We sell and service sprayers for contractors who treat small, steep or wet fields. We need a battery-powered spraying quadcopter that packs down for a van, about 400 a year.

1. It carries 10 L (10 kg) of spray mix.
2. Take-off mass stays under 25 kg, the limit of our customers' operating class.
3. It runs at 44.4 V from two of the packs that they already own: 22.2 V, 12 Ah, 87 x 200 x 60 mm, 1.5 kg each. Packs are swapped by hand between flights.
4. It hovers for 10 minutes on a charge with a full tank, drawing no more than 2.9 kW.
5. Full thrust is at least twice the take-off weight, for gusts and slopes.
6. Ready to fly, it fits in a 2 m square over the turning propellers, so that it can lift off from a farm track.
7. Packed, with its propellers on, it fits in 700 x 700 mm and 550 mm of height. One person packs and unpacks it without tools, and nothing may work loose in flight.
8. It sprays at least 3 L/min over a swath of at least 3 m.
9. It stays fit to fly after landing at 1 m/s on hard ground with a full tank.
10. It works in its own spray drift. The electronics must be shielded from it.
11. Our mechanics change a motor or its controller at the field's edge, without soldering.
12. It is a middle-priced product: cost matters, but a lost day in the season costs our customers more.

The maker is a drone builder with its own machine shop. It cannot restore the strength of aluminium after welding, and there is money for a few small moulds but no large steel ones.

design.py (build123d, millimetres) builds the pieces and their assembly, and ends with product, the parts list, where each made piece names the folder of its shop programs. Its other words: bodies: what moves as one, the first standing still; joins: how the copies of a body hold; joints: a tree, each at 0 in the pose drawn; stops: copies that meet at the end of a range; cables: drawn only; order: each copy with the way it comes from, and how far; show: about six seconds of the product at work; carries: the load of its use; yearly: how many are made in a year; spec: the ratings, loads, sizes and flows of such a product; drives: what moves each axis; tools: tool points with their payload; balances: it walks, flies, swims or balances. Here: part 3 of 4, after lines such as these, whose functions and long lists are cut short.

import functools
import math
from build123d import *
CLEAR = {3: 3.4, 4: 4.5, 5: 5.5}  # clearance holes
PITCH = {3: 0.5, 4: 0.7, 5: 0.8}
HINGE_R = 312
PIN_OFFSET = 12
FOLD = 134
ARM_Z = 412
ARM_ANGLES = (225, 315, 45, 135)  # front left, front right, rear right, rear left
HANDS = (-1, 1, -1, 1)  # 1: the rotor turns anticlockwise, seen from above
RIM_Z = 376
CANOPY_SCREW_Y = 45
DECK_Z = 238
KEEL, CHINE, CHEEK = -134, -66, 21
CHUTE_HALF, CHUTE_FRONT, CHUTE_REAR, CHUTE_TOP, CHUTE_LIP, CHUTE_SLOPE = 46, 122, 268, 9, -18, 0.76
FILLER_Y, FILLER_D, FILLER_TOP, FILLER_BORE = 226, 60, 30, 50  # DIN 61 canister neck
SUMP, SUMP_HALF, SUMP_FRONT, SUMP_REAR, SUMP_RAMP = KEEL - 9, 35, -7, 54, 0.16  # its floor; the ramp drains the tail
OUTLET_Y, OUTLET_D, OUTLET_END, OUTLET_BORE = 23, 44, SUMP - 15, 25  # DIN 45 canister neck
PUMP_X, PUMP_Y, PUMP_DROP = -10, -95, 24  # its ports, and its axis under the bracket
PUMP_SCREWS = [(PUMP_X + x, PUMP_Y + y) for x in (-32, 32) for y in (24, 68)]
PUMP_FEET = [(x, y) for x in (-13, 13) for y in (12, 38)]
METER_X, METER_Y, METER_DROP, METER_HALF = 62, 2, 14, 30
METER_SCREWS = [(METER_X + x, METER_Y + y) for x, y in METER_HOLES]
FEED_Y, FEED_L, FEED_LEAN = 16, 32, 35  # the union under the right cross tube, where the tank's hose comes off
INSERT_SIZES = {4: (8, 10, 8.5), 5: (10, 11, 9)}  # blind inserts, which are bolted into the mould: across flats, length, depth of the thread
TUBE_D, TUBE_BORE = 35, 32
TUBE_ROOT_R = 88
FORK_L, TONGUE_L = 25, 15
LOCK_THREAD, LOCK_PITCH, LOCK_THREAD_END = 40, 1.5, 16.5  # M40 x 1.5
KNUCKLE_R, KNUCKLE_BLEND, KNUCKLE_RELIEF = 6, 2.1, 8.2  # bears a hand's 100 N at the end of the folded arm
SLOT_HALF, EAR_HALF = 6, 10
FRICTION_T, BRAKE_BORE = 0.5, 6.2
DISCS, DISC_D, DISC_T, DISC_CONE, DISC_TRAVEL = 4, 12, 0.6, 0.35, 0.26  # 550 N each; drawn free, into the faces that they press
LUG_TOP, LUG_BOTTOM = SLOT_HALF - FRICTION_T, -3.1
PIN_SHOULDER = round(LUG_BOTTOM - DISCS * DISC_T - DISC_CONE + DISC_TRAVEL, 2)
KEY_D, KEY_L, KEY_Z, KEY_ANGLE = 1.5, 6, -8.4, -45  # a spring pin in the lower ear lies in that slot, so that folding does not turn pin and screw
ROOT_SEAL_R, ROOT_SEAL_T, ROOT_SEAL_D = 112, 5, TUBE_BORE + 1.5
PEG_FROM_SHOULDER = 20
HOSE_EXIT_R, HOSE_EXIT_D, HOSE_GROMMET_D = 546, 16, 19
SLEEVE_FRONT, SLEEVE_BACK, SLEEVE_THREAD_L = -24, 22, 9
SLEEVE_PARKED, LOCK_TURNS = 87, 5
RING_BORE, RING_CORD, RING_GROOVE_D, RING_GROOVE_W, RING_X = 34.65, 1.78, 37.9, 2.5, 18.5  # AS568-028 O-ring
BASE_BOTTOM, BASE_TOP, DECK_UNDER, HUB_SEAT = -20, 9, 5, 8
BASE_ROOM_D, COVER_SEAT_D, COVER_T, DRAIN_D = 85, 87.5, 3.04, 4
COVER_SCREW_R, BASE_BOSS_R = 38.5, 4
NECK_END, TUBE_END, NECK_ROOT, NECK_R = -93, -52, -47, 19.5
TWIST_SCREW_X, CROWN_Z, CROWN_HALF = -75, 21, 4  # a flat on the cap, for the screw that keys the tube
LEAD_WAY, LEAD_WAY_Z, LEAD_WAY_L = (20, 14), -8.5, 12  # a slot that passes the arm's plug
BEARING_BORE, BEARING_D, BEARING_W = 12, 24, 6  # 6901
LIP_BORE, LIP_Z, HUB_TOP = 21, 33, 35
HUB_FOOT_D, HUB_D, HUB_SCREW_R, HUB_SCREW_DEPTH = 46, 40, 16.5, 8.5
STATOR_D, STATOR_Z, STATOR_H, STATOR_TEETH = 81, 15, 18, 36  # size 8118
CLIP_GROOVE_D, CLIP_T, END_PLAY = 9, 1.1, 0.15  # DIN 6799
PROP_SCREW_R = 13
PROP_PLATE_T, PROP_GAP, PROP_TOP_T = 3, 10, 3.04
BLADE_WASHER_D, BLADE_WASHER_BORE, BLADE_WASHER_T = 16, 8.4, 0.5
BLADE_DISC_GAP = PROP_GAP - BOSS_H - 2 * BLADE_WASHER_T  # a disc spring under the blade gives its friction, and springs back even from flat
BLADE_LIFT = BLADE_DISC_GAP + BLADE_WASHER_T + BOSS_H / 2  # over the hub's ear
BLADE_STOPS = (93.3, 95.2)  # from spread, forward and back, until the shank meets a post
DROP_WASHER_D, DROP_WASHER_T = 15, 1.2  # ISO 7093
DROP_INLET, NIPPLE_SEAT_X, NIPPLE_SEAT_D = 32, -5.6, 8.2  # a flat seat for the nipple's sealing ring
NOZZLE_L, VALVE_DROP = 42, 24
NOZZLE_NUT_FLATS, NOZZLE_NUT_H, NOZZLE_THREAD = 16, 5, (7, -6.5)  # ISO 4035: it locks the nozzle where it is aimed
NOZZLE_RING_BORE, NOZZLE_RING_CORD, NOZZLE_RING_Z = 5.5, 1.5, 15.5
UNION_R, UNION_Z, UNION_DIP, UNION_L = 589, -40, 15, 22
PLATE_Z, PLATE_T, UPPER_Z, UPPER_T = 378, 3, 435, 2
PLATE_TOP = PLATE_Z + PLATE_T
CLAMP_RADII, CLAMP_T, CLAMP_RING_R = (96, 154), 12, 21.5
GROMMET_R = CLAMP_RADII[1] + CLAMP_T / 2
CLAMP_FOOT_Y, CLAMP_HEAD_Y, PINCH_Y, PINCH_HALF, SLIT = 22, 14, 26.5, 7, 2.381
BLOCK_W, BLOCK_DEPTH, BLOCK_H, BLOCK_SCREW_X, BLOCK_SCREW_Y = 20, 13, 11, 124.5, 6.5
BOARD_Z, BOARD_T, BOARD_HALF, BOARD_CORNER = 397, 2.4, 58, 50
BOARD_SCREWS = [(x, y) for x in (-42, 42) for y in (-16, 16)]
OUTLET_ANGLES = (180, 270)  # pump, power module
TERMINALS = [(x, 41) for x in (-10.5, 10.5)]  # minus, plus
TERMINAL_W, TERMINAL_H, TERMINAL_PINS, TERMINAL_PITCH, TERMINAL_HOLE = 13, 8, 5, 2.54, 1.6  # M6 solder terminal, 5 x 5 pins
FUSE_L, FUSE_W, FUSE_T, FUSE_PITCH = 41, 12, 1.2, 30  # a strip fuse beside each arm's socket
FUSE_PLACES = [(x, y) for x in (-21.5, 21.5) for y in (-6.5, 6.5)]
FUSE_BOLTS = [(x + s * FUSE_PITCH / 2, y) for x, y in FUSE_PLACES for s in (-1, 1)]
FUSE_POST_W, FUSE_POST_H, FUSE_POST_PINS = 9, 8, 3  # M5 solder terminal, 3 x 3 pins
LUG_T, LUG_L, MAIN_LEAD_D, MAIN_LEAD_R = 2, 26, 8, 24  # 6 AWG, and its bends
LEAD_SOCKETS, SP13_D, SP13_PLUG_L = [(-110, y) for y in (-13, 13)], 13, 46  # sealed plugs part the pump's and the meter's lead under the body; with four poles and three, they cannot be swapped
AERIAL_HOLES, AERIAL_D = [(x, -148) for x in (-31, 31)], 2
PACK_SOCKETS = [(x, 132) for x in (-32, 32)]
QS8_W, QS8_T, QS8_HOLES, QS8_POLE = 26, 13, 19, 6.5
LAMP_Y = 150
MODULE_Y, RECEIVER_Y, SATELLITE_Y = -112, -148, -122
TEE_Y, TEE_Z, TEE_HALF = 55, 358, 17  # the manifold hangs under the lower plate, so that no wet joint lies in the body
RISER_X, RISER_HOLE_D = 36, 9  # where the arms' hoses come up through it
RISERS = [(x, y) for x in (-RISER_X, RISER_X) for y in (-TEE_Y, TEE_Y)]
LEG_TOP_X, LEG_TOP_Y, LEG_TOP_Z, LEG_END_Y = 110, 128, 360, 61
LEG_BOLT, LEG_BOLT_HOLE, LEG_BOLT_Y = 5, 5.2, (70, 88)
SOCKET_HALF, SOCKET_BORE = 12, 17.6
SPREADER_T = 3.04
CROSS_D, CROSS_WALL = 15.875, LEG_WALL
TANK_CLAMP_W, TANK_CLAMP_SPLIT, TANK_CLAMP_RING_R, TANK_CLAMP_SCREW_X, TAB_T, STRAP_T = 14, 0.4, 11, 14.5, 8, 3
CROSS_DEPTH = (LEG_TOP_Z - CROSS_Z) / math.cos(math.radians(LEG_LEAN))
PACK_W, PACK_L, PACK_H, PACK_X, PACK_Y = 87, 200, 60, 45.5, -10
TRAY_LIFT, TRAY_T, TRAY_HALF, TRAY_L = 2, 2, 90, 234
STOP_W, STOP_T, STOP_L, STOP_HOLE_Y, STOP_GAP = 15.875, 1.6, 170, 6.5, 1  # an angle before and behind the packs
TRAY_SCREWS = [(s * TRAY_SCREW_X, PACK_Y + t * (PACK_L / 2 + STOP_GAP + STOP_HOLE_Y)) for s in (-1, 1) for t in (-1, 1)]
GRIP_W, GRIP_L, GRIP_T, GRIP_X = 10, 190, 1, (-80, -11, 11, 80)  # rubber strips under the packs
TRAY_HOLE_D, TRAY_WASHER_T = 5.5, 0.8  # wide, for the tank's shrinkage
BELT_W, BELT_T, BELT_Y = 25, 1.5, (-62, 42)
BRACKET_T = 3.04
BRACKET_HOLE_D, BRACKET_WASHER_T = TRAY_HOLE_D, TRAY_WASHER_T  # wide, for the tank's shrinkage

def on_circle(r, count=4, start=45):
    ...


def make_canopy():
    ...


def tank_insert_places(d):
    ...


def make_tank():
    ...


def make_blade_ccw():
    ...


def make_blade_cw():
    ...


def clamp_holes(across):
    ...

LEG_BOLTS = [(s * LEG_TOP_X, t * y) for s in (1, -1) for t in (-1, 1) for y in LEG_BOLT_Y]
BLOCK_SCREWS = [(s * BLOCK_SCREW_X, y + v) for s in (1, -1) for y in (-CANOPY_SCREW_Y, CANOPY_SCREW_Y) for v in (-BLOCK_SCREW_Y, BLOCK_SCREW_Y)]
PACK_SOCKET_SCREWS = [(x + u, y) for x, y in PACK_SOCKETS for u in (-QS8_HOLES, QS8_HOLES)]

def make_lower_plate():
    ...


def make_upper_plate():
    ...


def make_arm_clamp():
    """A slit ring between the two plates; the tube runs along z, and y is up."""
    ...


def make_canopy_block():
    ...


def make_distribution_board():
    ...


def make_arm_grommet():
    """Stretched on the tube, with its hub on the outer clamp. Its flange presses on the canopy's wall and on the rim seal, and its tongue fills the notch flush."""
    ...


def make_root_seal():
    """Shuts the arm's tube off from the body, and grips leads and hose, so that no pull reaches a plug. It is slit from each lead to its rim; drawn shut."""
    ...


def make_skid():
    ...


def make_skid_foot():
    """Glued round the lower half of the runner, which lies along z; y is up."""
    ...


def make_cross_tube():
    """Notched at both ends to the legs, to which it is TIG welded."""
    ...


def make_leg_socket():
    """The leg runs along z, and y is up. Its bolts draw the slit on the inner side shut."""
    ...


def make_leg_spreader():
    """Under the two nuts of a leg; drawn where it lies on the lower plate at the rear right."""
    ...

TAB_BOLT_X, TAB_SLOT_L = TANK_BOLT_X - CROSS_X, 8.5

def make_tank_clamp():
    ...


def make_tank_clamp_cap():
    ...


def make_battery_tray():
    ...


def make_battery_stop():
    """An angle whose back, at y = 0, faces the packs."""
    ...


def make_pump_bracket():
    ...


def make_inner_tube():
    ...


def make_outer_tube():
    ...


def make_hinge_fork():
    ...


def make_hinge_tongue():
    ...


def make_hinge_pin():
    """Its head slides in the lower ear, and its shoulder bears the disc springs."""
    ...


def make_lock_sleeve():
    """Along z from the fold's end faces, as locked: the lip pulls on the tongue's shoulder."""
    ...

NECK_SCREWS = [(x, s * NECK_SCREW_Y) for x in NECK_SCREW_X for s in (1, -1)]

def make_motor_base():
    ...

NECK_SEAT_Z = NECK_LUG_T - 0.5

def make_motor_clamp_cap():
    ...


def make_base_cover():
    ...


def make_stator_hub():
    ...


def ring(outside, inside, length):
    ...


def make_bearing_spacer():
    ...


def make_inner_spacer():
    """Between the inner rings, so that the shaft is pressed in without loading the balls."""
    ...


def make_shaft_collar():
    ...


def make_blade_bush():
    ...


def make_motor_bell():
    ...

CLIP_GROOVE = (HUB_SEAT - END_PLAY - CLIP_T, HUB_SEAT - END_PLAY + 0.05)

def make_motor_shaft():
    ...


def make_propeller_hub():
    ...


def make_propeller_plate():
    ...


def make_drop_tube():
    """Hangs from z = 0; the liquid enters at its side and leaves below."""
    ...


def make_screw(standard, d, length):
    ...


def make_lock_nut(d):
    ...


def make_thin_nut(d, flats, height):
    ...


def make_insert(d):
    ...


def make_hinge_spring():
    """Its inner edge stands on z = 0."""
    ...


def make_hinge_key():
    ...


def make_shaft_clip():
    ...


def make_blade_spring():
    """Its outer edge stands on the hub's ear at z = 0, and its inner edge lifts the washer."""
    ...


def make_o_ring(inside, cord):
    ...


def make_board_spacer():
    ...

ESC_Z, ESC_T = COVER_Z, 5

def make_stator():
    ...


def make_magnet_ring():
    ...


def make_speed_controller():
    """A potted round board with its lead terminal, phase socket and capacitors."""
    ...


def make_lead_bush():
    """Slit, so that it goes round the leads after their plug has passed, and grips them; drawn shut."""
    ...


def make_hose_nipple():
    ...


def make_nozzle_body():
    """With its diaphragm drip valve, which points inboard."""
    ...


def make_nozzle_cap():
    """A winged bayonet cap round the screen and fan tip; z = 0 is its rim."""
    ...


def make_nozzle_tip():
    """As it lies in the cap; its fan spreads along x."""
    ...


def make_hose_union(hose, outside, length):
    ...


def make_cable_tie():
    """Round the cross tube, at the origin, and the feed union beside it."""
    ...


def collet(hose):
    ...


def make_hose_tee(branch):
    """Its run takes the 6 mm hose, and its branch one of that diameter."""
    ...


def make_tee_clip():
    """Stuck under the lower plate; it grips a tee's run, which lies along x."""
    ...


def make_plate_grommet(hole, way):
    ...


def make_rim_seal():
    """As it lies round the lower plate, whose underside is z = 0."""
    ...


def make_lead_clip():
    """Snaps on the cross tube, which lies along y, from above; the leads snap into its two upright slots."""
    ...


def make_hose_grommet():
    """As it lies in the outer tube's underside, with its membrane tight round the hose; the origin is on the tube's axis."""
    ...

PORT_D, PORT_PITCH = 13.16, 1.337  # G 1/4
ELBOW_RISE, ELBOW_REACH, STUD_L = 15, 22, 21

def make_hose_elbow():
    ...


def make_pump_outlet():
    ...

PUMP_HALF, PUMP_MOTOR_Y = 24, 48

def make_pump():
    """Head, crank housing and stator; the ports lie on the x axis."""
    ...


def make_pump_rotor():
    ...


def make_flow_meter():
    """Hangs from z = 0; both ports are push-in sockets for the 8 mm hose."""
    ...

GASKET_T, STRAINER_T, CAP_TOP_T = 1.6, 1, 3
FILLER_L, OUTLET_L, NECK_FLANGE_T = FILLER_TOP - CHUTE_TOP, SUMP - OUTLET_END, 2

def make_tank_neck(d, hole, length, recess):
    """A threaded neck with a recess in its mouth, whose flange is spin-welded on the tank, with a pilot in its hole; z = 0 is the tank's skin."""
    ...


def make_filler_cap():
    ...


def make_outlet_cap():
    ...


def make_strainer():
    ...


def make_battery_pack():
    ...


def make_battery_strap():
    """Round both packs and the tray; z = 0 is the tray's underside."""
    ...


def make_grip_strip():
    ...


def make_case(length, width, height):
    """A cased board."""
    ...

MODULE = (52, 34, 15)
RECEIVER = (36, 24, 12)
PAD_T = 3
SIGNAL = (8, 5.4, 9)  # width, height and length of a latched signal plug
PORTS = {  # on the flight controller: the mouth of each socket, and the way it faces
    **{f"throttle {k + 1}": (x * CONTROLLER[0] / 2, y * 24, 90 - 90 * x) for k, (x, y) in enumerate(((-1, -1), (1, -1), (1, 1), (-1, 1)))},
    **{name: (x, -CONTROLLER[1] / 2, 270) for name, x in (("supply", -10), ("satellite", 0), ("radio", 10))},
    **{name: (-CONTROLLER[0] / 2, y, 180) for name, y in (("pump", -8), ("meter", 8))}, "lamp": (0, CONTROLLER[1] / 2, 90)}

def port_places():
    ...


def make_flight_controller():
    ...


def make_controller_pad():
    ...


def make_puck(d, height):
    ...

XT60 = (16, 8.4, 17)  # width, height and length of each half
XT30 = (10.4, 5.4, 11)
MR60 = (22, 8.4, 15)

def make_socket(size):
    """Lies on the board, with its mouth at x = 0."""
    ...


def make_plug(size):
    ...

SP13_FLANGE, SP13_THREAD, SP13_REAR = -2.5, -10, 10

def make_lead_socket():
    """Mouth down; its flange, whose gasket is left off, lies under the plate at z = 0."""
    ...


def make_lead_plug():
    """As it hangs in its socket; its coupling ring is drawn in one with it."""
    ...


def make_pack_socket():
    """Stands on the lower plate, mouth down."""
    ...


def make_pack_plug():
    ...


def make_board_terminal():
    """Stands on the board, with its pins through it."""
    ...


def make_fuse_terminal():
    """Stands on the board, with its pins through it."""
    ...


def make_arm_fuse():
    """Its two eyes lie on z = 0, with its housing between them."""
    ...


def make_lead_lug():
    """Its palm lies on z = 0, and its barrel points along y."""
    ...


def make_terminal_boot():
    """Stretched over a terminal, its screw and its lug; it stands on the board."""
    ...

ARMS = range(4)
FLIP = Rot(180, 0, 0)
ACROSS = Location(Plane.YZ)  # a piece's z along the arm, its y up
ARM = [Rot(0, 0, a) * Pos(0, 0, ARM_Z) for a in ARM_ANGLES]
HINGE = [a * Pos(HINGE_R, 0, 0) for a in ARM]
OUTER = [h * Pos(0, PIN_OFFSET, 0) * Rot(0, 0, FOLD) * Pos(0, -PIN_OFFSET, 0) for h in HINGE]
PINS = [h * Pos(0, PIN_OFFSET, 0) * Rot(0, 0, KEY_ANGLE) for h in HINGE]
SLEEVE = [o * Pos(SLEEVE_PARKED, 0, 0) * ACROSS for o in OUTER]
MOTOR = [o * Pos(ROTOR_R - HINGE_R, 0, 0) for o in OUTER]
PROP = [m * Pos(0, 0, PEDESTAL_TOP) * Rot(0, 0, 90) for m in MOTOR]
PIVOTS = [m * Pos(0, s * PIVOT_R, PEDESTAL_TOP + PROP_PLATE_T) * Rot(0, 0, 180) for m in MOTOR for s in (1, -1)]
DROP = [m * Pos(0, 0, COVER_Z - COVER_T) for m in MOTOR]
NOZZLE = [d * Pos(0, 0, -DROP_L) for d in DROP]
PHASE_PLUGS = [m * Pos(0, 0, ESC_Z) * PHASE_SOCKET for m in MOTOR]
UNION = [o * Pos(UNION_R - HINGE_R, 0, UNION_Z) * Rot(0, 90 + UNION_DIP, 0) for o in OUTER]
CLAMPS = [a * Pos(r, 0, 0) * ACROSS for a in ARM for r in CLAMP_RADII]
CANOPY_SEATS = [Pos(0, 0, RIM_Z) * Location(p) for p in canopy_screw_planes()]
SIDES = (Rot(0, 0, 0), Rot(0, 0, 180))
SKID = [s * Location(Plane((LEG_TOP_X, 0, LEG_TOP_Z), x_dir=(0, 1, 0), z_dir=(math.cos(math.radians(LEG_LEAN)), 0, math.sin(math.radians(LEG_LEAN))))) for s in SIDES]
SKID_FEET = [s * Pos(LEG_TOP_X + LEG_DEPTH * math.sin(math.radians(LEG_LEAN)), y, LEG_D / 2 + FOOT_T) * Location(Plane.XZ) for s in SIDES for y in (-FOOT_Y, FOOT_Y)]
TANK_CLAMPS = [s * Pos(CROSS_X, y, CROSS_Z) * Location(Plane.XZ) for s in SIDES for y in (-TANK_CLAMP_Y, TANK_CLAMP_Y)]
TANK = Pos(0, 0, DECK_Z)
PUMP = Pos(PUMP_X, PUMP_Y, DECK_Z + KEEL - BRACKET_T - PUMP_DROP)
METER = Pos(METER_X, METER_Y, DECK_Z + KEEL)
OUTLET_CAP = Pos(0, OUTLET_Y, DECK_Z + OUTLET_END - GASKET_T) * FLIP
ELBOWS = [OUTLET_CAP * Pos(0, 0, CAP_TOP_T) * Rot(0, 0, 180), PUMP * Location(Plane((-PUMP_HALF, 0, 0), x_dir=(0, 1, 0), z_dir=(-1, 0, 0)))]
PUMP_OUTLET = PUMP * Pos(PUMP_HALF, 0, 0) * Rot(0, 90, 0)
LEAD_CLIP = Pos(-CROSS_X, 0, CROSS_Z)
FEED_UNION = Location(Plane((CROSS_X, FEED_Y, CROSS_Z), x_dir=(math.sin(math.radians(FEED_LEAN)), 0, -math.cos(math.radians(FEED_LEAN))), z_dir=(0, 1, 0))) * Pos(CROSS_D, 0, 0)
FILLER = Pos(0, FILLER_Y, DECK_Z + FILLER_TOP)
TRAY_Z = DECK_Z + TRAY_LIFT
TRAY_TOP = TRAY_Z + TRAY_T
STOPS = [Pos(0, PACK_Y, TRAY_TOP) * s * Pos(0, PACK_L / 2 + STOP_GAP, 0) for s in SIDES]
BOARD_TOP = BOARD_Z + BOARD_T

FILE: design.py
ARM_SOCKETS = [Rot(0, 0, a) * Pos(BOARD_CORNER + 1, 0, BOARD_TOP) for a in ARM_ANGLES]
OUTLETS = [Rot(0, 0, a) * Pos(BOARD_HALF + 1, 0, BOARD_TOP) for a in OUTLET_ANGLES]
TEES = [Pos(0, 0, TEE_Z) * Rot(0, 0, -90), Pos(0, -TEE_Y, TEE_Z), Pos(0, TEE_Y, TEE_Z) * Rot(0, 0, 180)]
TEE_NAMES = ("Feed tee-1", "Hose tee-1", "Hose tee-2")
DECK_TOP = UPPER_Z + UPPER_T
FLIGHT_CONTROLLER = Pos(0, 0, DECK_TOP + PAD_T)
SIGNAL_PLUGS = {name: FLIGHT_CONTROLLER * place for name, place in port_places().items()}
INSERTS = {d: [TANK * place for place in tank_insert_places(d)] for d in INSERT_SIZES}

FASTENERS = {  # standard, thread, length; each screw that has no lock nut goes in with medium thread locker
    "Clamp foot screw": ("ISO7380", 4, 10), "Pinch screw": ("ISO4762", 4, 14), "Upper plate screw": ("ISO7380", 3, 8), "Block screw": ("ISO7380", 3, 8),
    "Canopy screw": ("ISO7380", 3, 10), "Spacer screw": ("ISO7380", 3, 8), "Board screw": ("ISO7380", 3, 8), "Socket screw": ("ISO7380", 3, 8),
    "Leg bolt": ("ISO7380", LEG_BOLT, 45), "Tank bolt": ("ISO7380", 5, 16), "Tank clamp screw": ("ISO4762", 3, 10), "Tray screw": ("ISO7380", 4, 14),
    "Bracket screw": ("ISO7380", 4, 10), "Meter screw": ("ISO7380", 4, 10), "Pump screw": ("ISO10642", 3, 10), "Tube peg": ("ISO4026", 3, 5),
    "Root peg": ("ISO4026", 4, 8), "Hinge screw": ("ISO7380", 4, 8), "Terminal screw": ("ISO7380", 6, 8), "Fuse screw": ("ISO7380", 5, 8),
    "Neck screw": ("ISO4762", 3, 14), "Twist screw": ("ISO7380", 3, 5), "Hub screw": ("ISO4762", 4, 10), "Cover screw": ("ISO7380", 3, 8),
    "Drop tube screw": ("ISO7380", 5, 10), "Propeller screw": ("ISO7380", 3, 25), "Blade bolt": ("ISO7380", 5, 25)}


def screws(name, places):
    screw = make_screw(*FASTENERS[name])
    return [place * screw for place in places]


def each(piece, places):
    return [place * piece for place in places]


def under(points, z):
    return [Pos(x, y, z) * FLIP for x, y in points]


def over(points, z):
    return [Pos(x, y, z) for x, y in points]


if __name__ == "__main__":
    assembly = Compound(children=[
        Pos(0, 0, PLATE_Z) * make_lower_plate(),  # Lower plate-1
        Pos(0, 0, PLATE_Z) * make_rim_seal(),  # Rim seal-1
        Pos(0, 0, UPPER_Z) * make_upper_plate(),  # Upper plate-1
        Pos(0, 0, RIM_Z) * make_canopy(),  # Canopy-1
        *each(make_arm_clamp(), CLAMPS),  # Arm clamp
        *screws("Clamp foot screw", under(clamp_holes(CLAMP_FOOT_Y), PLATE_Z)),  # Clamp foot screw
        *screws("Pinch screw", [c * Pos(PINCH_Y, PINCH_HALF, 0) * Rot(-90, 0, 0) for c in CLAMPS]),  # Pinch screw
        *screws("Root peg", [a * Rot(turn, 0, 0) * Pos(r, 0, UPPER_Z - ARM_Z - 0.2) for a in ARM for r, turn in zip(CLAMP_RADII, (0, 90))]),  # Root peg
        *screws("Upper plate screw", over(clamp_holes(CLAMP_HEAD_Y), DECK_TOP)),  # Upper plate screw
        *each(make_canopy_block(), [s * Pos(BLOCK_SCREW_X, y, PLATE_TOP) for s in SIDES for y in (-CANOPY_SCREW_Y, CANOPY_SCREW_Y)]),  # Canopy block
        *screws("Block screw", under(BLOCK_SCREWS, PLATE_Z)),  # Block screw
        *each(ring(8, 3.2, 1), CANOPY_SEATS),  # Canopy washer
        *screws("Canopy screw", [seat * Pos(0, 0, 1) for seat in CANOPY_SEATS]),  # Canopy screw
        *each(make_arm_grommet(), [a * Pos(GROMMET_R, 0, 0) * ACROSS for a in ARM]),  # Arm grommet
        Pos(0, 0, BOARD_Z) * make_distribution_board(),  # Distribution board-1
        *each(make_board_spacer(), over(BOARD_SCREWS, PLATE_TOP)),  # Board spacer
        *screws("Spacer screw", under(BOARD_SCREWS, PLATE_Z)),  # Spacer screw
        *screws("Board screw", over(BOARD_SCREWS, BOARD_TOP)),  # Board screw
        *each(make_board_terminal(), over(TERMINALS, BOARD_TOP)),  # Board terminal
        *each(make_lead_lug(), over(TERMINALS, BOARD_TOP + TERMINAL_H)),  # Lead lug
        *screws("Terminal screw", over(TERMINALS, BOARD_TOP + TERMINAL_H + LUG_T)),  # Terminal screw
        *each(make_terminal_boot(), over(TERMINALS, BOARD_TOP)),  # Terminal boot
        *each(make_fuse_terminal(), over(FUSE_BOLTS, BOARD_TOP)),  # Fuse terminal
        *each(make_arm_fuse(), over(FUSE_PLACES, BOARD_TOP + FUSE_POST_H)),  # Arm fuse
        *screws("Fuse screw", over(FUSE_BOLTS, BOARD_TOP + FUSE_POST_H + FUSE_T)),  # Fuse screw
        *each(make_socket(XT60), ARM_SOCKETS),  # Arm socket
        *each(make_plug(XT60), ARM_SOCKETS),  # Arm plug
        *each(make_socket(XT30), OUTLETS),  # Outlet socket
        *each(make_plug(XT30), OUTLETS),  # Outlet plug
        *each(make_pack_socket(), over(PACK_SOCKETS, PLATE_TOP)),  # Pack socket
        *each(make_pack_plug(), over(PACK_SOCKETS, PLATE_TOP)),  # Pack plug
        *screws("Socket screw", under(PACK_SOCKET_SCREWS, PLATE_Z)),  # Socket screw
        Pos(0, 0, DECK_TOP) * make_controller_pad(),  # Controller pad-1
        FLIGHT_CONTROLLER * make_flight_controller(),  # Flight controller-1
        *each(make_plug(SIGNAL), SIGNAL_PLUGS.values()),  # Signal plug
        Pos(0, MODULE_Y, PLATE_TOP) * make_case(*MODULE),  # Power module-1
        Pos(0, RECEIVER_Y, PLATE_TOP) * make_case(*RECEIVER),  # Radio receiver-1
        Pos(0, SATELLITE_Y, DECK_TOP) * make_puck(50, 12),  # Satellite receiver-1
        Pos(0, LAMP_Y, PLATE_Z) * FLIP * make_puck(22, 7),  # Status lamp-1
        TEES[0] * make_hose_tee(8),  # Feed tee-1
        *each(make_hose_tee(6), TEES[1:]),  # Hose tee
        *each(make_tee_clip(), TEES),  # Tee clip
        Pos(*LEAD_SOCKETS[0], PLATE_Z) * make_lead_socket(),  # Lead socket-1
        Pos(*LEAD_SOCKETS[1], PLATE_Z) * make_lead_socket(),  # Meter socket-1
        *each(make_thin_nut(SP13_D, 17, 3), over(LEAD_SOCKETS, PLATE_TOP)),  # Lead socket nut
        Pos(*LEAD_SOCKETS[0], PLATE_Z) * make_lead_plug(),  # Lead plug-1
        Pos(*LEAD_SOCKETS[1], PLATE_Z) * make_lead_plug(),  # Meter plug-1
        LEAD_CLIP * make_lead_clip(),  # Lead clip-1
        *each(make_plate_grommet(CLEAR[4], AERIAL_D), over(AERIAL_HOLES, PLATE_Z)),  # Aerial grommet
        *each(make_plate_grommet(RISER_HOLE_D, 6), over(RISERS, PLATE_Z)),  # Riser grommet
        *each(make_skid(), SKID),  # Skid
        *each(make_skid_foot(), SKID_FEET),  # Skid foot
        *each(make_cross_tube(), [s * Pos(0, -CROSS_DEPTH, 0) for s in SKID]),  # Cross tube
        *each(make_leg_socket(), [s * Pos(LEG_TOP_X, t * sum(LEG_BOLT_Y) / 2, LEG_TOP_Z) * Location(Plane.XZ) for s in SIDES for t in (-1, 1)]),  # Leg socket
        *screws("Leg bolt", under(LEG_BOLTS, LEG_TOP_Z - SOCKET_HALF)),  # Leg bolt
        *each(make_leg_spreader(), [s * p for s in SIDES for p in (Pos(0, 0, PLATE_TOP), Pos(0, 0, PLATE_TOP + SPREADER_T) * FLIP)]),  # Leg spreader
        *each(make_lock_nut(LEG_BOLT), over(LEG_BOLTS, PLATE_TOP + SPREADER_T)),  # Leg nut
        TANK * make_tank(),  # Tank-1
        *each(make_insert(5), INSERTS[5]),  # Ledge insert
        *each(make_insert(4), INSERTS[4]),  # Tank insert
        *each(make_tank_clamp(), TANK_CLAMPS),  # Tank clamp
        *each(make_tank_clamp_cap(), [c * Rot(0, 0, 180) for c in TANK_CLAMPS]),  # Tank clamp cap
        *screws("Tank bolt", [c * Pos(TAB_BOLT_X, -TANK_CLAMP_SPLIT - TAB_T, 0) * Rot(90, 0, 0) for c in TANK_CLAMPS]),  # Tank bolt
        *screws("Tank clamp screw", [c * Pos(s * TANK_CLAMP_SCREW_X, TANK_CLAMP_SPLIT + STRAP_T, 0) * Rot(-90, 0, 0) for c in TANK_CLAMPS for s in (1, -1)]),  # Tank clamp screw
        TANK * Pos(0, FILLER_Y, CHUTE_TOP) * make_tank_neck(FILLER_D, FILLER_BORE, FILLER_L, STRAINER_T),  # Filler neck-1
        TANK * Pos(0, OUTLET_Y, SUMP) * FLIP * make_tank_neck(OUTLET_D, OUTLET_BORE, OUTLET_L, 14),  # Outlet neck-1
        FILLER * Pos(0, 0, -STRAINER_T) * make_strainer(),  # Strainer-1
        FILLER * ring(FILLER_D - 0.5, FILLER_BORE - 4, GASKET_T),  # Filler gasket-1
        FILLER * Pos(0, 0, GASKET_T) * make_filler_cap(),  # Filler cap-1
        OUTLET_CAP * Pos(0, 0, -GASKET_T) * ring(OUTLET_D - 0.5, OUTLET_BORE + 5, GASKET_T),  # Outlet gasket-1
        OUTLET_CAP * make_outlet_cap(),  # Outlet cap-1
        *each(make_hose_elbow(), ELBOWS),  # Hose elbow
        *each(collet(10), [e * Pos(ELBOW_REACH, 0, ELBOW_RISE) * Rot(0, 90, 0) for e in ELBOWS]),  # Elbow collet
        PUMP * make_pump(),  # Pump-1
        PUMP * Pos(0, PUMP_MOTOR_Y, 0) * Rot(-90, 0, 0) * make_pump_rotor(),  # Pump rotor-1
        PUMP_OUTLET * make_pump_outlet(),  # Pump outlet-1
        PUMP_OUTLET * Pos(0, 0, STUD_L) * collet(8),  # Outlet collet-1
        PUMP * Pos(0, 0, PUMP_DROP) * make_pump_bracket(),  # Pump bracket-1
        *screws("Pump screw", [PUMP * p for p in over(PUMP_FEET, PUMP_DROP + BRACKET_T)]),  # Pump screw
        *each(ring(9, 4.3, BRACKET_WASHER_T), under(PUMP_SCREWS, DECK_Z + KEEL - BRACKET_T)),  # Bracket washer
        *screws("Bracket screw", under(PUMP_SCREWS, DECK_Z + KEEL - BRACKET_T - BRACKET_WASHER_T)),  # Bracket screw
        METER * make_flow_meter(),  # Flow meter-1
        *each(collet(8), [METER * Pos(0, s * METER_HALF, -METER_DROP) * Rot(-90 * s, 0, 0) for s in (-1, 1)]),  # Meter collet
        FEED_UNION * make_hose_union(8, CROSS_D, FEED_L),  # Feed union-1
        *each(collet(8), [FEED_UNION * r * Pos(0, 0, FEED_L / 2) for r in (Rot(0, 0, 0), FLIP)]),  # Feed collet
        *each(make_cable_tie(), [FEED_UNION * Pos(-CROSS_D, 0, s * (FEED_L / 2 - 6)) for s in (1, -1)]),  # Cable tie
        *screws("Meter screw", under(METER_SCREWS, DECK_Z + KEEL - 3)),  # Meter screw
        Pos(0, 0, TRAY_Z) * make_battery_tray(),  # Battery tray-1
        *each(make_battery_stop(), STOPS),  # Battery stop
        *each(make_grip_strip(), over([(x, PACK_Y) for x in GRIP_X], TRAY_TOP)),  # Grip strip
        *each(ring(10, 4.3, TRAY_LIFT), over(TRAY_SCREWS, DECK_Z)),  # Tray spacer
        *each(ring(9, 4.3, TRAY_WASHER_T), over(TRAY_SCREWS, TRAY_TOP + STOP_T)),  # Tray washer
        *screws("Tray screw", over(TRAY_SCREWS, TRAY_TOP + STOP_T + TRAY_WASHER_T)),  # Tray screw
        *each(make_battery_pack(), [Pos(s * PACK_X, PACK_Y, TRAY_TOP + GRIP_T) for s in (-1, 1)]),  # Battery pack
        *each(make_battery_strap(), [Pos(0, y, TRAY_Z) for y in BELT_Y]),  # Battery strap
        *each(make_inner_tube(), [a * Pos(TUBE_ROOT_R, 0, 0) for a in ARM]),  # Inner tube
        *each(make_root_seal(), [a * Pos(ROOT_SEAL_R, 0, 0) * ACROSS for a in ARM]),  # Root seal
        *each(make_hinge_fork(), HINGE),  # Hinge fork
        *each(make_hinge_pin(), PINS),  # Hinge pin
        *each(make_hinge_key(), [p * Pos(KNUCKLE_R - KEY_L - 0.1, 0, KEY_Z) * Rot(0, 90, 0) for p in PINS]),  # Hinge key
        *screws("Hinge screw", [p * Pos(0, 0, EAR_HALF) for p in PINS]),  # Hinge screw
        *each(make_hinge_spring(), [o * Pos(0, PIN_OFFSET, PIN_SHOULDER - DISC_TRAVEL / 2 + i * DISC_T) for o in OUTER for i in range(DISCS)]),  # Hinge spring
        *each(ring(2 * KNUCKLE_R, BRAKE_BORE, FRICTION_T), [o * Pos(0, PIN_OFFSET, LUG_TOP) for o in OUTER]),  # Hinge washer
        *each(make_hinge_tongue(), OUTER),  # Hinge tongue
        *each(make_outer_tube(), [o * Pos(TONGUE_L, 0, 0) for o in OUTER]),  # Outer tube
        *screws("Tube peg", [p * Pos(x, 0, 0.1 - TUBE_D / 2) * FLIP for h, o in zip(HINGE, OUTER) for p, x in ((h, -FORK_L - PEG_FROM_SHOULDER), (o, TONGUE_L + PEG_FROM_SHOULDER))]),  # Tube peg
        *each(make_lock_sleeve(), SLEEVE),  # Lock sleeve
        *each(make_o_ring(RING_BORE, RING_CORD), [s * Pos(0, 0, RING_X) for s in SLEEVE]),  # Sleeve ring
        *each(make_hose_grommet(), [o * Pos(HOSE_EXIT_R - HINGE_R, 0, 0) for o in OUTER]),  # Hose grommet
        *each(make_motor_base(), MOTOR),  # Motor base
        *each(make_lead_bush(), [m * Pos(TUBE_END + 0.5, 0, LEAD_WAY_Z) * ACROSS for m in MOTOR]),  # Lead bush
        *each(make_motor_clamp_cap(), MOTOR),  # Motor clamp cap
        *screws("Neck screw", [m * p for m in MOTOR for p in over(NECK_SCREWS, NECK_SEAT_Z)]),  # Neck screw
        *screws("Twist screw", [m * Pos(TWIST_SCREW_X, 0, CROWN_Z) for m in MOTOR]),  # Twist screw
        *each(make_base_cover(), DROP),  # Base cover
        *screws("Cover screw", [d * p for d in DROP for p in under(on_circle(COVER_SCREW_R), 0)]),  # Cover screw
        *each(make_speed_controller(), [m * Pos(0, 0, ESC_Z) for m in MOTOR]),  # Speed controller
        *each(make_plug(MR60), PHASE_PLUGS),  # Phase plug
        *each(make_stator_hub(), MOTOR),  # Stator hub
        *screws("Hub screw", [m * p for m in MOTOR for p in under(on_circle(HUB_SCREW_R), DECK_UNDER)]),  # Hub screw
        *each(make_stator(), MOTOR),  # Stator
        *each(ring(BEARING_D, 15.9, BEARING_W), [m * Pos(0, 0, z) for m in MOTOR for z in (HUB_SEAT, LIP_Z - BEARING_W)]),  # Bearing outer ring
        *each(ring(15.8, BEARING_BORE, BEARING_W), [m * Pos(0, 0, z) for m in MOTOR for z in (HUB_SEAT, LIP_Z - BEARING_W)]),  # Bearing inner ring
        *each(make_bearing_spacer(), [m * Pos(0, 0, HUB_SEAT + BEARING_W) for m in MOTOR]),  # Bearing spacer
        *each(make_inner_spacer(), [m * Pos(0, 0, HUB_SEAT + BEARING_W) for m in MOTOR]),  # Inner spacer
        *each(make_motor_shaft(), MOTOR),  # Motor shaft
        *each(make_shaft_collar(), [m * Pos(0, 0, LIP_Z) for m in MOTOR]),  # Shaft collar
        *each(make_shaft_clip(), [m * Pos(0, 0, CLIP_GROOVE[0]) for m in MOTOR]),  # Shaft clip
        *each(make_motor_bell(), MOTOR),  # Motor bell
        *each(make_magnet_ring(), MOTOR),  # Magnet ring
        *each(make_propeller_hub(), PROP),  # Propeller hub
        *each(make_propeller_plate(), [p * Pos(0, 0, PROP_PLATE_T + PROP_GAP) for p in PROP]),  # Propeller plate
        *screws("Propeller screw", [p * s for p in PROP for s in over(on_circle(PROP_SCREW_R), PROP_PLATE_T + PROP_GAP + PROP_TOP_T)]),  # Propeller screw
        *each(make_blade_ccw(), [p * Pos(0, 0, BLADE_LIFT) for k, p in enumerate(PIVOTS) if HANDS[k // 2] > 0]),  # Blade CCW
        *each(make_blade_cw(), [p * Pos(0, 0, BLADE_LIFT) for k, p in enumerate(PIVOTS) if HANDS[k // 2] < 0]),  # Blade CW
        *each(make_blade_bush(), PIVOTS),  # Blade bush
        *each(make_blade_spring(), PIVOTS),  # Blade spring
        *each(ring(BLADE_WASHER_D, BLADE_WASHER_BORE, BLADE_WASHER_T), [p * Pos(0, 0, z) for p in PIVOTS for z in (BLADE_DISC_GAP, PROP_GAP - BLADE_WASHER_T)]),  # Blade washer
        *screws("Blade bolt", [p * Pos(0, 0, PROP_GAP + PROP_TOP_T) for p in PIVOTS]),  # Blade bolt
        *each(make_lock_nut(5), [p * Pos(0, 0, -PROP_PLATE_T) * FLIP for p in PIVOTS]),  # Blade nut
        *each(make_drop_tube(), DROP),  # Drop tube
        *each(ring(DROP_WASHER_D, 5.3, DROP_WASHER_T), [d * Pos(0, 0, COVER_T) for d in DROP]),  # Drop tube washer
        *screws("Drop tube screw", [d * Pos(0, 0, COVER_T + DROP_WASHER_T) for d in DROP]),  # Drop tube screw
        *each(make_hose_nipple(), [d * Pos(NIPPLE_SEAT_X, 0, -DROP_INLET) * Rot(0, -90, 0) for d in DROP]),  # Hose nipple
        *each(make_nozzle_body(), NOZZLE),  # Nozzle body
        *each(make_thin_nut(10, NOZZLE_NUT_FLATS, NOZZLE_NUT_H), [n * FLIP for n in NOZZLE]),  # Nozzle nut
        *each(make_o_ring(NOZZLE_RING_BORE, NOZZLE_RING_CORD), [n * Pos(0, 0, NOZZLE_RING_Z) for n in NOZZLE]),  # Nozzle ring
        *each(make_nozzle_cap(), [n * Pos(0, 0, -NOZZLE_L) for n in NOZZLE]),  # Nozzle cap
        *each(make_nozzle_tip(), [n * Pos(0, 0, -NOZZLE_L) * Rot(0, 0, -angle) for n, angle in zip(NOZZLE, ARM_ANGLES)]),  # Nozzle tip
        *each(make_hose_union(6, 11, UNION_L), UNION),  # Hose union
        *each(collet(6), [u * r * Pos(0, 0, UNION_L / 2) for u in UNION for r in (Rot(0, 0, 0), FLIP)]),  # Union collet
    ])


# ---------------------------------------------------------------- the product


def point(frame, x=0, y=0, z=0):
    return [round(v, 2) for v in (frame * Pos(x, y, z)).position]


def way(frame, x=0, y=0, z=0):
    return [round(v, 4) for v in ((frame * Pos(x, y, z)).position - frame.position).normalized()]


def of(name, k, per=1):
    """The copies of a piece that belong to arm k."""
    return [f"{name}-{per * k + i + 1}" for i in range(per)]


def every(name, count):
    return of(name, 0, count)


def blades(k):
    return of("Blade CCW" if HANDS[k] > 0 else "Blade CW", k // 2, 2)


def made(name, material, finish, **more):
    return {name: {"folder": name.lower().replace(" ", "_"), "material": material, "finish": finish, **more}}


def unit(name, bought, finish, material, grams, **more):
    return {name: {"bought": bought, "finish": finish, "material": material, "grams": grams, **more}}


def thread(male, d, pitch, start, end):
    return {"male": male, "d": d, "pitch": pitch, "from": list(start), "to": list(end)}


def moulded_in(name, d, grams):
    flats, length, depth = INSERT_SIZES[d]
    return unit(name, f"blind moulded-in insert M{d}, grooved hexagon {flats} x {length}", "brass", "brass C360", grams, threads=[thread(False, d, PITCH[d], (0, 0, 0), (0, 0, depth))])


def put(copies, source=None, travel=None, **more):
    step = {"put": [copies] if isinstance(copies, str) else list(copies), **more}
    return {**step, "from": list(source), "travel": travel} if source else step


def group(name, *steps):
    return {"group": name, "steps": list(steps)}


UP, DOWN = (0, 0, 1), (0, 0, -1)
LAMINATE = "phenolic laminate"
BLADE_NYLON = "PA6-GF30"
ALLOY, ANGLE_ALLOY, SHEET_ALLOY = "aluminium 6061-T6", "aluminium 6063-T6", "aluminium 5052-H32"
GEAR_STEEL = "alloy steel 42CrMo4"
HINGE_ALLOY, STAINLESS, PIN_STEEL = "aluminium 7075-T6", "stainless steel 303", "stainless steel 420"
BLACK, GUNMETAL, CARBON = "#202022 anodised", "#3c3d40 anodised", "#232325 plastic"
MOTOR_KIT = "frameless brushless motor 8118, 36 teeth, 40 magnets, 100 rpm/V, 44.4 V 3000 W"
PUMP_UNIT = "diaphragm pump with brushless motor and driver, 44.4 V 60 W, 3.5 L/min"
NOZZLE_UNIT = "spray nozzle M10 x 1 with drip valve, screen, bayonet cap and keyed 110-02 fan tip"
ELBOW_UNIT, STUD_UNIT, UNION_UNIT = "push-in elbow G1/4 for 10 mm hose", "push-in stud G1/4 for 8 mm hose", "push-in union for 6 mm hose"
FEED_UNIT, METER_UNIT = "push-in union for 8 mm hose", "turbine flow meter 0.3 to 6 L/min, 5 V, with slotted ears and push-in ports for 8 mm hose"
SP13_SOCKET_THREADS = [thread(True, SP13_D, 1, (0, 0, 0), (0, 0, SP13_REAR)), thread(True, SP13_D, 1, (0, 0, SP13_FLANGE), (0, 0, SP13_THREAD))]
SP13_PLUG_THREADS = [thread(False, SP13_D, 1, (0, 0, SP13_FLANGE - 0.5), (0, 0, SP13_THREAD))]

pieces = {
    **made("Lower plate", LAMINATE, CARBON), **made("Upper plate", LAMINATE, CARBON), **made("Battery tray", LAMINATE, CARBON),
    **made("Inner tube", LAMINATE, CARBON), **made("Outer tube", LAMINATE, CARBON),
    **made("Canopy", "ASA", "#f6f6f6 plastic"), **made("Canopy block", ALLOY, "aluminium"), **made("Arm grommet", "silicone", "#f0f0f0 plastic"),
    **made("Root seal", "silicone", "black rubber"), **made("Battery stop", ANGLE_ALLOY, BLACK),
    **made("Arm clamp", ALLOY, BLACK), **made("Distribution board", "FR4", "black plastic"),
    **made("Skid", GEAR_STEEL, "#323234 paint"), **made("Cross tube", GEAR_STEEL, "#323234 paint"), **made("Leg socket", ALLOY, BLACK), **made("Leg spreader", SHEET_ALLOY, GUNMETAL),
    **made("Tank", "HDPE", "#dededc plastic"),
    **made("Tank clamp", ALLOY, BLACK), **made("Tank clamp cap", ALLOY, BLACK), **made("Pump bracket", SHEET_ALLOY, GUNMETAL),
    **made("Hinge fork", HINGE_ALLOY, BLACK, threads=[thread(True, LOCK_THREAD, LOCK_PITCH, (-LOCK_THREAD_END, 0, 0), (-FORK_L, 0, 0))]),

    **made("Hinge tongue", HINGE_ALLOY, BLACK), **made("Hinge pin", PIN_STEEL, "stainless steel"),
    **made("Lock sleeve", ALLOY, GUNMETAL, threads=[thread(False, LOCK_THREAD, LOCK_PITCH, (0, 0, SLEEVE_FRONT), (0, 0, SLEEVE_FRONT + SLEEVE_THREAD_L))]),
    **made("Motor base", ALLOY, GUNMETAL), **made("Motor clamp cap", ALLOY, BLACK), **made("Base cover", ALLOY, BLACK),
    **made("Stator hub", ALLOY, "aluminium"), **made("Bearing spacer", ALLOY, "aluminium"), **made("Shaft collar", STAINLESS, "stainless steel"),
    **made("Inner spacer", STAINLESS, "stainless steel"), **made("Motor shaft", STAINLESS, "stainless steel"), **made("Motor bell", ALLOY, GUNMETAL),
    **made("Propeller hub", ALLOY, "#8c8d90 anodised"), **made("Propeller plate", SHEET_ALLOY, "#6a6b6e anodised"), **made("Blade bush", STAINLESS, "stainless steel"),
    **made("Blade CCW", BLADE_NYLON, "#333335 plastic"), **made("Blade CW", BLADE_NYLON, "#333335 plastic"), **made("Drop tube", ALLOY, BLACK),
    **{name: {"bought": f"{standard} M{d}x{length}", "finish": "stainless steel"} for name, (standard, d, length) in FASTENERS.items()},
    "Leg nut": {"bought": f"ISO7040 M{LEG_BOLT}", "finish": "stainless steel"}, "Blade nut": {"bought": "ISO7040 M5", "finish": "stainless steel"},
    **moulded_in("Ledge insert", 5, 5.5), **moulded_in("Tank insert", 4, 3),
    "Nozzle nut": {"bought": "ISO4035 M10x1", "finish": "blackened steel", "material": "stainless steel 316"},
    "Nozzle ring": {"bought": f"ORING {NOZZLE_RING_BORE}x{NOZZLE_RING_CORD}", "material": "rubber FKM"},
    **unit("Drop tube washer", "large washer 5.3 x 15 x 1.2, ISO 7093", "stainless steel", "stainless steel 304", 1.4),
    "Tray washer": {"bought": "ISO7089 M4", "finish": "stainless steel"}, "Bracket washer": {"bought": "ISO7089 M4", "finish": "stainless steel"},
    **unit("Blade washer", "nylon shim washer 8.4 x 16 x 0.5", "black plastic", "PA6", 0.1),
    **unit("Blade spring", "disc spring 16 x 8.2 x 0.4, DIN 2093 C 16, free height 0.9, 107 N at 0.2", "stainless steel", "stainless spring steel 301", 0.5, flexible=True),
    **unit("Hinge washer", "friction washer 6.2 x 12 x 0.5, aramid and phenolic resin, friction 0.4", "#3a3028 plastic", "phenolic laminate", 0.1),
    **unit("Hinge spring", "disc spring 12 x 6.2 x 0.6, free height 0.95, 550 N at 0.26", "stainless steel", "stainless spring steel 301", 0.4, flexible=True),
    **unit("Hinge key", "slotted spring pin 1.5 x 6, ISO 8752", "stainless steel", "stainless spring steel 301", 0.05),
    "Shaft clip": {"bought": f"DIN6799 {CLIP_GROOVE_D}"}, "Sleeve ring": {"bought": f"ORING {RING_BORE}x{RING_CORD}"},
    "Bearing outer ring": {"bought": "BEARING 6901"}, "Bearing inner ring": {"bought": "BEARING 6901"},
    **unit("Board spacer", "hexagon spacer M3 x 16, tapped through", "aluminium", "aluminium", 1, threads=[thread(False, 3, 0.5, (0, 0, 0), (0, 0, BOARD_Z - PLATE_TOP))]),
    **unit("Canopy washer", "rubber washer 3.2 x 8 x 1.2, EPDM", "#e6e6e6 plastic", "rubber EPDM", 0.1),
    **unit("Tray spacer", "nylon spacer 4.3 x 10 x 2", "black plastic", "PA6", 0.2),
    **unit("Stator", MOTOR_KIT, "copper", "steel", 290),
    **unit("Magnet ring", MOTOR_KIT, "steel", "steel", 115),
    **unit("Speed controller", "potted field-oriented speed controller 52 V 80 A with MR60 phase socket", "#1d4a30 plastic", "FR4", 55),
    **unit("Phase plug", "MR60 three-pole plug 60 A", "#e8b020 plastic", "PA6", 5),
    **unit("Arm socket", "XT60PW board socket 60 A", "#e8b020 plastic", "PA6", 4), **unit("Arm plug", "XT60 plug 60 A", "#e8b020 plastic", "PA6", 4),
    **unit("Outlet socket", "XT30PW board socket 15 A", "#e8b020 plastic", "PA6", 1.5), **unit("Outlet plug", "XT30 plug 15 A", "#e8b020 plastic", "PA6", 1.5),
    **unit("Pack socket", "QS8 panel socket 300 A peak, 180 A steady", "black plastic", "PA6", 24, threads=[thread(False, 3, 0.5, (x, 0, 0), (x, 0, 5)) for x in (-QS8_HOLES, QS8_HOLES)]),
    **unit("Pack plug", "QS8-S anti-spark plug 300 A peak, 180 A steady", "black plastic", "PA6", 20),
    **unit("Board terminal", "M6 solder terminal 250 A, 25 pins, tinned brass", "steel", "brass C360", 10, threads=[thread(False, 6, 1, (0, 0, TERMINAL_H), (0, 0, 0.8))]),
    **unit("Fuse terminal", "M5 solder terminal 100 A, 9 pins, tinned brass", "steel", "brass C360", 4.6, threads=[thread(False, 5, 0.8, (0, 0, FUSE_POST_H), (0, 0, 0.8))]),
    **unit("Arm fuse", "bolt-down strip fuse 80 A, for at least 58 V, with M5 holes 30 apart", "#e8b020 plastic", "PA6", 6),
    **unit("Lead lug", "crimp lug M6 for 6 AWG, tinned copper", "steel", "copper", 7),
    **unit("Terminal boot", "insulating boot for an M6 terminal and lug, silicone", "black rubber", "silicone", 3),
    **unit("Signal plug", "latched signal plug, 2 mm pitch, 3 A", "white plastic", "PA6", 0.4),
    **unit("Lead socket", "SP13 panel socket, four poles, 5 A, IP68", "#2a4a9c plastic", "PA6", 5, threads=SP13_SOCKET_THREADS),
    **unit("Meter socket", "SP13 panel socket, three poles, 13 A, IP68", "#2a4a9c plastic", "PA6", 5, threads=SP13_SOCKET_THREADS),
    **unit("Lead socket nut", "panel nut M13 x 1", "black plastic", "PA6", 0.6, threads=[thread(False, SP13_D, 1, (0, 0, 0), (0, 0, 3))]),
    **unit("Lead plug", "SP13 cable plug, four poles, 5 A, IP68", "black plastic", "PA6", 10, threads=SP13_PLUG_THREADS),
    **unit("Meter plug", "SP13 cable plug, three poles, 13 A, IP68", "black plastic", "PA6", 10, threads=SP13_PLUG_THREADS),
    **unit("Lead clip", "snap-on clip for two leads on a 16 mm tube", "black plastic", "PA6", 2, flexible=True),
    **unit("Rim seal", "self-adhesive edge channel for 3 mm, closed-cell EPDM sponge, 1,040 long", "black rubber", "foam", 10),
    **unit("Grip strip", "self-adhesive rubber strip 10 x 190 x 1, EPDM", "black rubber", "rubber EPDM", 2),
    **unit("Skid foot", "self-adhesive rubber strip 40 x 32 x 3, EPDM", "black rubber", "rubber EPDM", 4.5),
    **unit("Battery pack", "lithium polymer pack 6S 22.2 V 12 Ah 25C with protection board and thermistor", "#2a2a2c plastic", "PVC", 1500),
    **unit("Battery strap", "hook-and-loop strap 25 x 600 with buckle", "#18181a plastic", "fabric", 12, flexible=True),
    **unit("Flight controller", "crop-spraying flight controller 5 V 5 W with gyroscopes, accelerometers, barometer and recorder", "#55575c paint", "aluminium", 80),
    **unit("Controller pad", "double-sided damping foam pad 40 x 64 x 3", "#404040 plastic", "foam", 2),
    **unit("Power module", "power module 52 V to 5 V 3 A with voltage sensor", BLACK, "aluminium", 40),
    **unit("Radio receiver", "2.4 GHz radio receiver 5 V 0.5 W", "black plastic", "ABS", 15),
    **unit("Satellite receiver", "satellite receiver and compass 5 V 0.7 W", "black plastic", "ABS", 32),
    **unit("Status lamp", "three-colour LED status lamp 5 V 1 W", "#c03030 plastic", "PC", 8),
    **unit("Pump", PUMP_UNIT, "#242426 plastic", "PP-GF30", 250,
           threads=[*[thread(False, 3, 0.5, (x, y, PUMP_DROP), (x, y, PUMP_DROP - 8.5)) for x, y in PUMP_FEET],
                    *[thread(False, PORT_D, PORT_PITCH, (s * PUMP_HALF, 0, 0), (s * (PUMP_HALF - 9), 0, 0)) for s in (1, -1)]]),
    **unit("Pump rotor", PUMP_UNIT, BLACK, "steel", 70),
    **unit("Flow meter", METER_UNIT, "white plastic", "acetal (POM)", 28), **unit("Meter collet", METER_UNIT, "white plastic", "acetal (POM)", 0.4),
    **unit("Filler neck", "spin-weld neck DIN 61", "#dededc plastic", "HDPE", 19, threads=[thread(True, FILLER_D, 6, (0, 0, FILLER_L), (0, 0, NECK_FLANGE_T))]),
    **unit("Outlet neck", "spin-weld neck DIN 45", "#dededc plastic", "HDPE", 18, threads=[thread(True, OUTLET_D, 4, (0, 0, OUTLET_L), (0, 0, NECK_FLANGE_T))]),
    **unit("Filler cap", "vented canister cap DIN 61", "#202022 plastic", "PP", 30, threads=[thread(False, FILLER_D, 6, (0, 0, 0), (0, 0, -20))]),
    **unit("Strainer", "filler strainer basket 45 x 30, 30 mesh", "white plastic", "PP", 6),
    **unit("Filler gasket", "flat gasket 46 x 59.5 x 2, FKM", "black rubber", "rubber FKM", 3), **unit("Outlet gasket", "flat gasket 30 x 43.5 x 2, FKM", "black rubber", "rubber FKM", 3),
    **unit("Outlet cap", "canister cap DIN 45 with G1/4 port", "white plastic", "PP", 14,
           threads=[thread(False, OUTLET_D, 4, (0, 0, 0), (0, 0, -14)), thread(False, PORT_D, PORT_PITCH, (0, 0, CAP_TOP_T), (0, 0, -4))]),
    **unit("Hose elbow", ELBOW_UNIT, "black plastic", "acetal (POM)", 14, threads=[thread(True, PORT_D, PORT_PITCH, (0, 0, 0), (0, 0, -6))]),
    **unit("Elbow collet", ELBOW_UNIT, "#2430b8 plastic", "acetal (POM)", 0.5),
    **unit("Pump outlet", STUD_UNIT, "black plastic", "acetal (POM)", 8, threads=[thread(True, PORT_D, PORT_PITCH, (0, 0, 0), (0, 0, -6))]),
    **unit("Outlet collet", STUD_UNIT, "#2430b8 plastic", "acetal (POM)", 0.4),
    **unit("Hose tee", "push-in tee for 6 mm hose", "black plastic", "acetal (POM)", 7), **unit("Feed tee", "push-in reducing tee for 6, 8 and 6 mm hose", "black plastic", "acetal (POM)", 8),
    **unit("Feed union", FEED_UNIT, "black plastic", "acetal (POM)", 7), **unit("Feed collet", FEED_UNIT, "#2430b8 plastic", "acetal (POM)", 0.4),
    **unit("Cable tie", "cable tie 3.6 x 100", "black plastic", "PA6", 0.4, flexible=True),
    **unit("Tee clip", "adhesive pipe clip for 12 mm", "black plastic", "PA6", 1),
    **unit("Aerial grommet", "rubber grommet 2 x 4.5 x 3, EPDM", "black rubber", "rubber EPDM", 0.2),
    **unit("Lead bush", "slit oval cable bush 20 x 14 x 8 for three leads, EPDM", "black rubber", "rubber EPDM", 2),
    **unit("Riser grommet", "rubber grommet 6 x 9 x 3, EPDM", "black rubber", "rubber EPDM", 0.4), **unit("Hose grommet", "membrane grommet 16 x 1.5 for a 6 mm hose, EPDM", "black rubber", "rubber EPDM", 1),
    **unit("Hose union", UNION_UNIT, "black plastic", "acetal (POM)", 4), **unit("Union collet", UNION_UNIT, "#2430b8 plastic", "acetal (POM)", 0.3),
    **unit("Hose nipple", "barbed nipple M5 with sealing ring, for 6 mm hose", "blackened steel", "stainless steel 316", 2, threads=[thread(True, 5, 0.8, (0, 0, 0), (0, 0, -4))]),
    **unit("Nozzle body", NOZZLE_UNIT, "#1c1c1e plastic", "acetal (POM)", 22, threads=[thread(True, 10, 1, *[(0, 0, z) for z in NOZZLE_THREAD])]),
    **unit("Nozzle cap", NOZZLE_UNIT, "#dc1c1c plastic", "acetal (POM)", 6), **unit("Nozzle tip", NOZZLE_UNIT, "#dc1c1c plastic", "acetal (POM)", 2),
}

bodies = {"frame": ["Lower plate-1"], "pump rotor": ["Pump rotor-1"]}
joints = [{"name": "pump", "type": "hinge", "on": "frame", "moves": "pump rotor", "at": point(PUMP, 0, PUMP_MOTOR_Y), "axis": [0, 1, 0]}]
drives = [{"joint": "pump", "by": ["Pump-1", "Pump rotor-1"], "rated": 0.12, "peak": 0.25, "speed": 21000}]
stops = []
TANK_INSERTS = every("Ledge insert", len(INSERTS[5])) + every("Tank insert", len(INSERTS[4]))  # moulded in: shut in by their grooves and keyed by their flats, they need no join
joins = [["Controller pad-1", "Upper plate-1", "glue"], ["Flight controller-1", "Controller pad-1", "glue"], ["Satellite receiver-1", "Upper plate-1", "glue"],  # double-sided tape
         *[[copy, "Lower plate-1", "glue"] for copy in ("Power module-1", "Radio receiver-1", "Status lamp-1")],  # double-sided tape
         *[[f"Cross tube-{i}", f"Skid-{i}", "weld"] for i in (1, 2)],  # TIG with matching filler; each skid is then hardened and tempered as one in a fixture, demagnetised and coated
         ["Filler neck-1", "Tank-1", "weld"], ["Outlet neck-1", "Tank-1", "weld"],
         *[[f"Skid foot-{i + 1}", f"Skid-{i // 2 + 1}", "glue"] for i in range(4)],
         ["Rim seal-1", "Lower plate-1", "glue"], *[[strip, "Battery tray-1", "glue"] for strip in every("Grip strip", len(GRIP_X))], ["Lead clip-1", "Cross tube-2", "clamp"],
         *[[f"Terminal boot-{i}", f"Board terminal-{i}", "press"] for i in (1, 2)],
         *[[f"{half}-{i + 1}", f"Cross tube-{i // 2 + 1}", "clamp"] for i in range(4) for half in ("Tank clamp", "Tank clamp cap")],
         *[[copy, "Distribution board-1", "solder"] for copy in every("Fuse terminal", 8) + every("Arm socket", 4) + every("Outlet socket", 2) + every("Board terminal", 2)],
         # Plugs hold by their sprung pins, and pull out by hand
         *[[f"{kind} plug-{i + 1}", f"{kind} socket-{i + 1}", "press"] for kind, count in (("Arm", 4), ("Outlet", 2), ("Pack", 2)) for i in range(count)],
         *[[plug, "Flight controller-1", "press"] for plug in every("Signal plug", len(PORTS))],
         *[[clip, other, how] for clip, tee in zip(every("Tee clip", 3), TEE_NAMES) for other, how in (("Lower plate-1", "glue"), (tee, "clamp"))],
         *[[copy, "Lower plate-1", "snap"] for copy in every("Aerial grommet", 2) + every("Riser grommet", 4)],
         *[[tie, held, "tie"] for tie in every("Cable tie", 2) for held in ("Feed union-1", "Cross tube-1")],
         *[[strap, held, "tie"] for strap in every("Battery strap", 2) for held in (*every("Battery pack", 2), "Battery tray-1")]]  # drawn through the buckle and shut by hook and loop
OPEN = {f"fold {k + 1}": -FOLD for k in ARMS}
SPREAD = {f"blade {k + 1}{side}": angle for k in ARMS for side, angle in (("a", -90), ("b", 90))}
SLEEVE_FREE = HOSE_EXIT_R - HOSE_GROMMET_D / 2 - HINGE_R - SLEEVE_BACK - SLEEVE_PARKED

for k in ARMS:
    n = k + 1
    bodies[f"arm {n}"] = [c for name, per in (("Outer tube", 1), ("Hinge tongue", 1), ("Hinge washer", 1), ("Hinge spring", DISCS), ("Hose grommet", 1), ("Motor base", 1), ("Lead bush", 1), ("Motor clamp cap", 1), ("Neck screw", 4), ("Twist screw", 1), ("Base cover", 1),
                                              ("Cover screw", 4), ("Speed controller", 1), ("Phase plug", 1), ("Stator hub", 1), ("Hub screw", 4), ("Stator", 1), ("Bearing outer ring", 2), ("Bearing spacer", 1),
                                              ("Drop tube", 1), ("Drop tube washer", 1), ("Drop tube screw", 1), ("Hose nipple", 1), ("Nozzle body", 1), ("Nozzle nut", 1), ("Nozzle ring", 1), ("Nozzle cap", 1), ("Nozzle tip", 1),
                                              ("Hose union", 1), ("Union collet", 2))
                          for c in of(name, k, per)] + [f"Tube peg-{2 * n}"]
    bodies[f"sleeve {n}"] = [f"Lock sleeve-{n}", f"Sleeve ring-{n}"]
    bodies[f"rotor {n}"] = [c for name, per in (("Motor bell", 1), ("Magnet ring", 1), ("Motor shaft", 1), ("Shaft collar", 1), ("Shaft clip", 1), ("Bearing inner ring", 2), ("Inner spacer", 1), ("Propeller hub", 1),
                                                ("Propeller plate", 1), ("Propeller screw", 4), ("Blade bush", 2), ("Blade spring", 2), ("Blade washer", 4), ("Blade bolt", 2), ("Blade nut", 2)) for c in of(name, k, per)]
    joints += [{"name": f"fold {n}", "type": "hinge", "on": "frame", "moves": f"arm {n}", "at": point(HINGE[k], 0, PIN_OFFSET), "axis": list(UP), "range": [-FOLD, 0],
                "holds_by": [f"Hinge washer-{n}", f"Hinge fork-{n}"]},
               {"name": f"lock {n}", "type": "turn-slide", "on": f"arm {n}", "moves": f"sleeve {n}", "at": point(SLEEVE[k]), "axis": way(OUTER[k], 1), "range": [-SLEEVE_PARKED, SLEEVE_FREE],
                "after": {f"fold {n}": -FOLD}, "holds_by": [f"Sleeve ring-{n}", f"Outer tube-{n}"]},
               {"name": f"rotor {n}", "type": "hinge", "on": f"arm {n}", "moves": f"rotor {n}", "at": point(MOTOR[k], 0, 0, STATOR_Z), "axis": [0, 0, HANDS[k]], "after": {**OPEN, f"blade {n}a": -90, f"blade {n}b": 90}}]
    drives.append({"joint": f"rotor {n}", "by": [f"Stator-{n}", f"Magnet ring-{n}"], "rated": 2.6, "peak": 5.5, "speed": 26600})
    stops += [{"joint": f"fold {n}", "at": at, "between": [f"Hinge fork-{n}", f"Hinge tongue-{n}"]} for at in (-FOLD, 0)]
    stops += [{"joint": f"lock {n}.slide", "at": at, "between": [f"Lock sleeve-{n}", f"{other}-{n}"]} for at, other in ((-SLEEVE_PARKED, "Hinge tongue"), (SLEEVE_FREE, "Hose grommet"))]
    for i, (side, blade) in enumerate(zip("ab", blades(k))):
        name, spread = f"blade {n}{side}", SPREAD[f"blade {n}{side}"]
        left, right = BLADE_STOPS[::HANDS[k]]
        bodies[name] = [blade]
        joints.append({"name": name, "type": "hinge", "on": f"rotor {n}", "moves": name, "at": point(PIVOTS[2 * k + i]), "axis": list(UP), "range": [spread - right, spread + left],
                       "after": {f"fold {n}": -FOLD}, "holds_by": [f"Blade washer-{4 * k + 2 * i + 1}", blade]})
        stops += [{"joint": name, "at": at, "between": [blade, f"Propeller hub-{n}"]} for at in (spread - right, spread + left)]
    joins += [*[[clamp, f"Inner tube-{n}", "clamp"] for clamp in of("Arm clamp", k, 2)], [f"Arm grommet-{n}", f"Inner tube-{n}", "press"], [f"Root seal-{n}", f"Inner tube-{n}", "press"],
              [f"Hinge fork-{n}", f"Inner tube-{n}", "glue"], [f"Hinge tongue-{n}", f"Outer tube-{n}", "glue"], [f"Hinge washer-{n}", f"Hinge tongue-{n}", "glue"], [f"Hinge key-{n}", f"Hinge fork-{n}", "press"],
              [f"Motor base-{n}", f"Outer tube-{n}", "clamp"], [f"Motor clamp cap-{n}", f"Outer tube-{n}", "clamp"],
              [f"Stator-{n}", f"Stator hub-{n}", "glue"], [f"Magnet ring-{n}", f"Motor bell-{n}", "glue"], [f"Motor shaft-{n}", f"Motor bell-{n}", "press"],
              [f"Speed controller-{n}", f"Base cover-{n}", "glue"], [f"Phase plug-{n}", f"Speed controller-{n}", "press"], [f"Lead bush-{n}", f"Motor base-{n}", "press"], [f"Hose grommet-{n}", f"Outer tube-{n}", "snap"],
              *[[c, f"Stator hub-{n}", "glue"] for c in of("Bearing outer ring", k, 2)], *[[c, f"Motor shaft-{n}", "press"] for c in of("Bearing inner ring", k, 2)]]
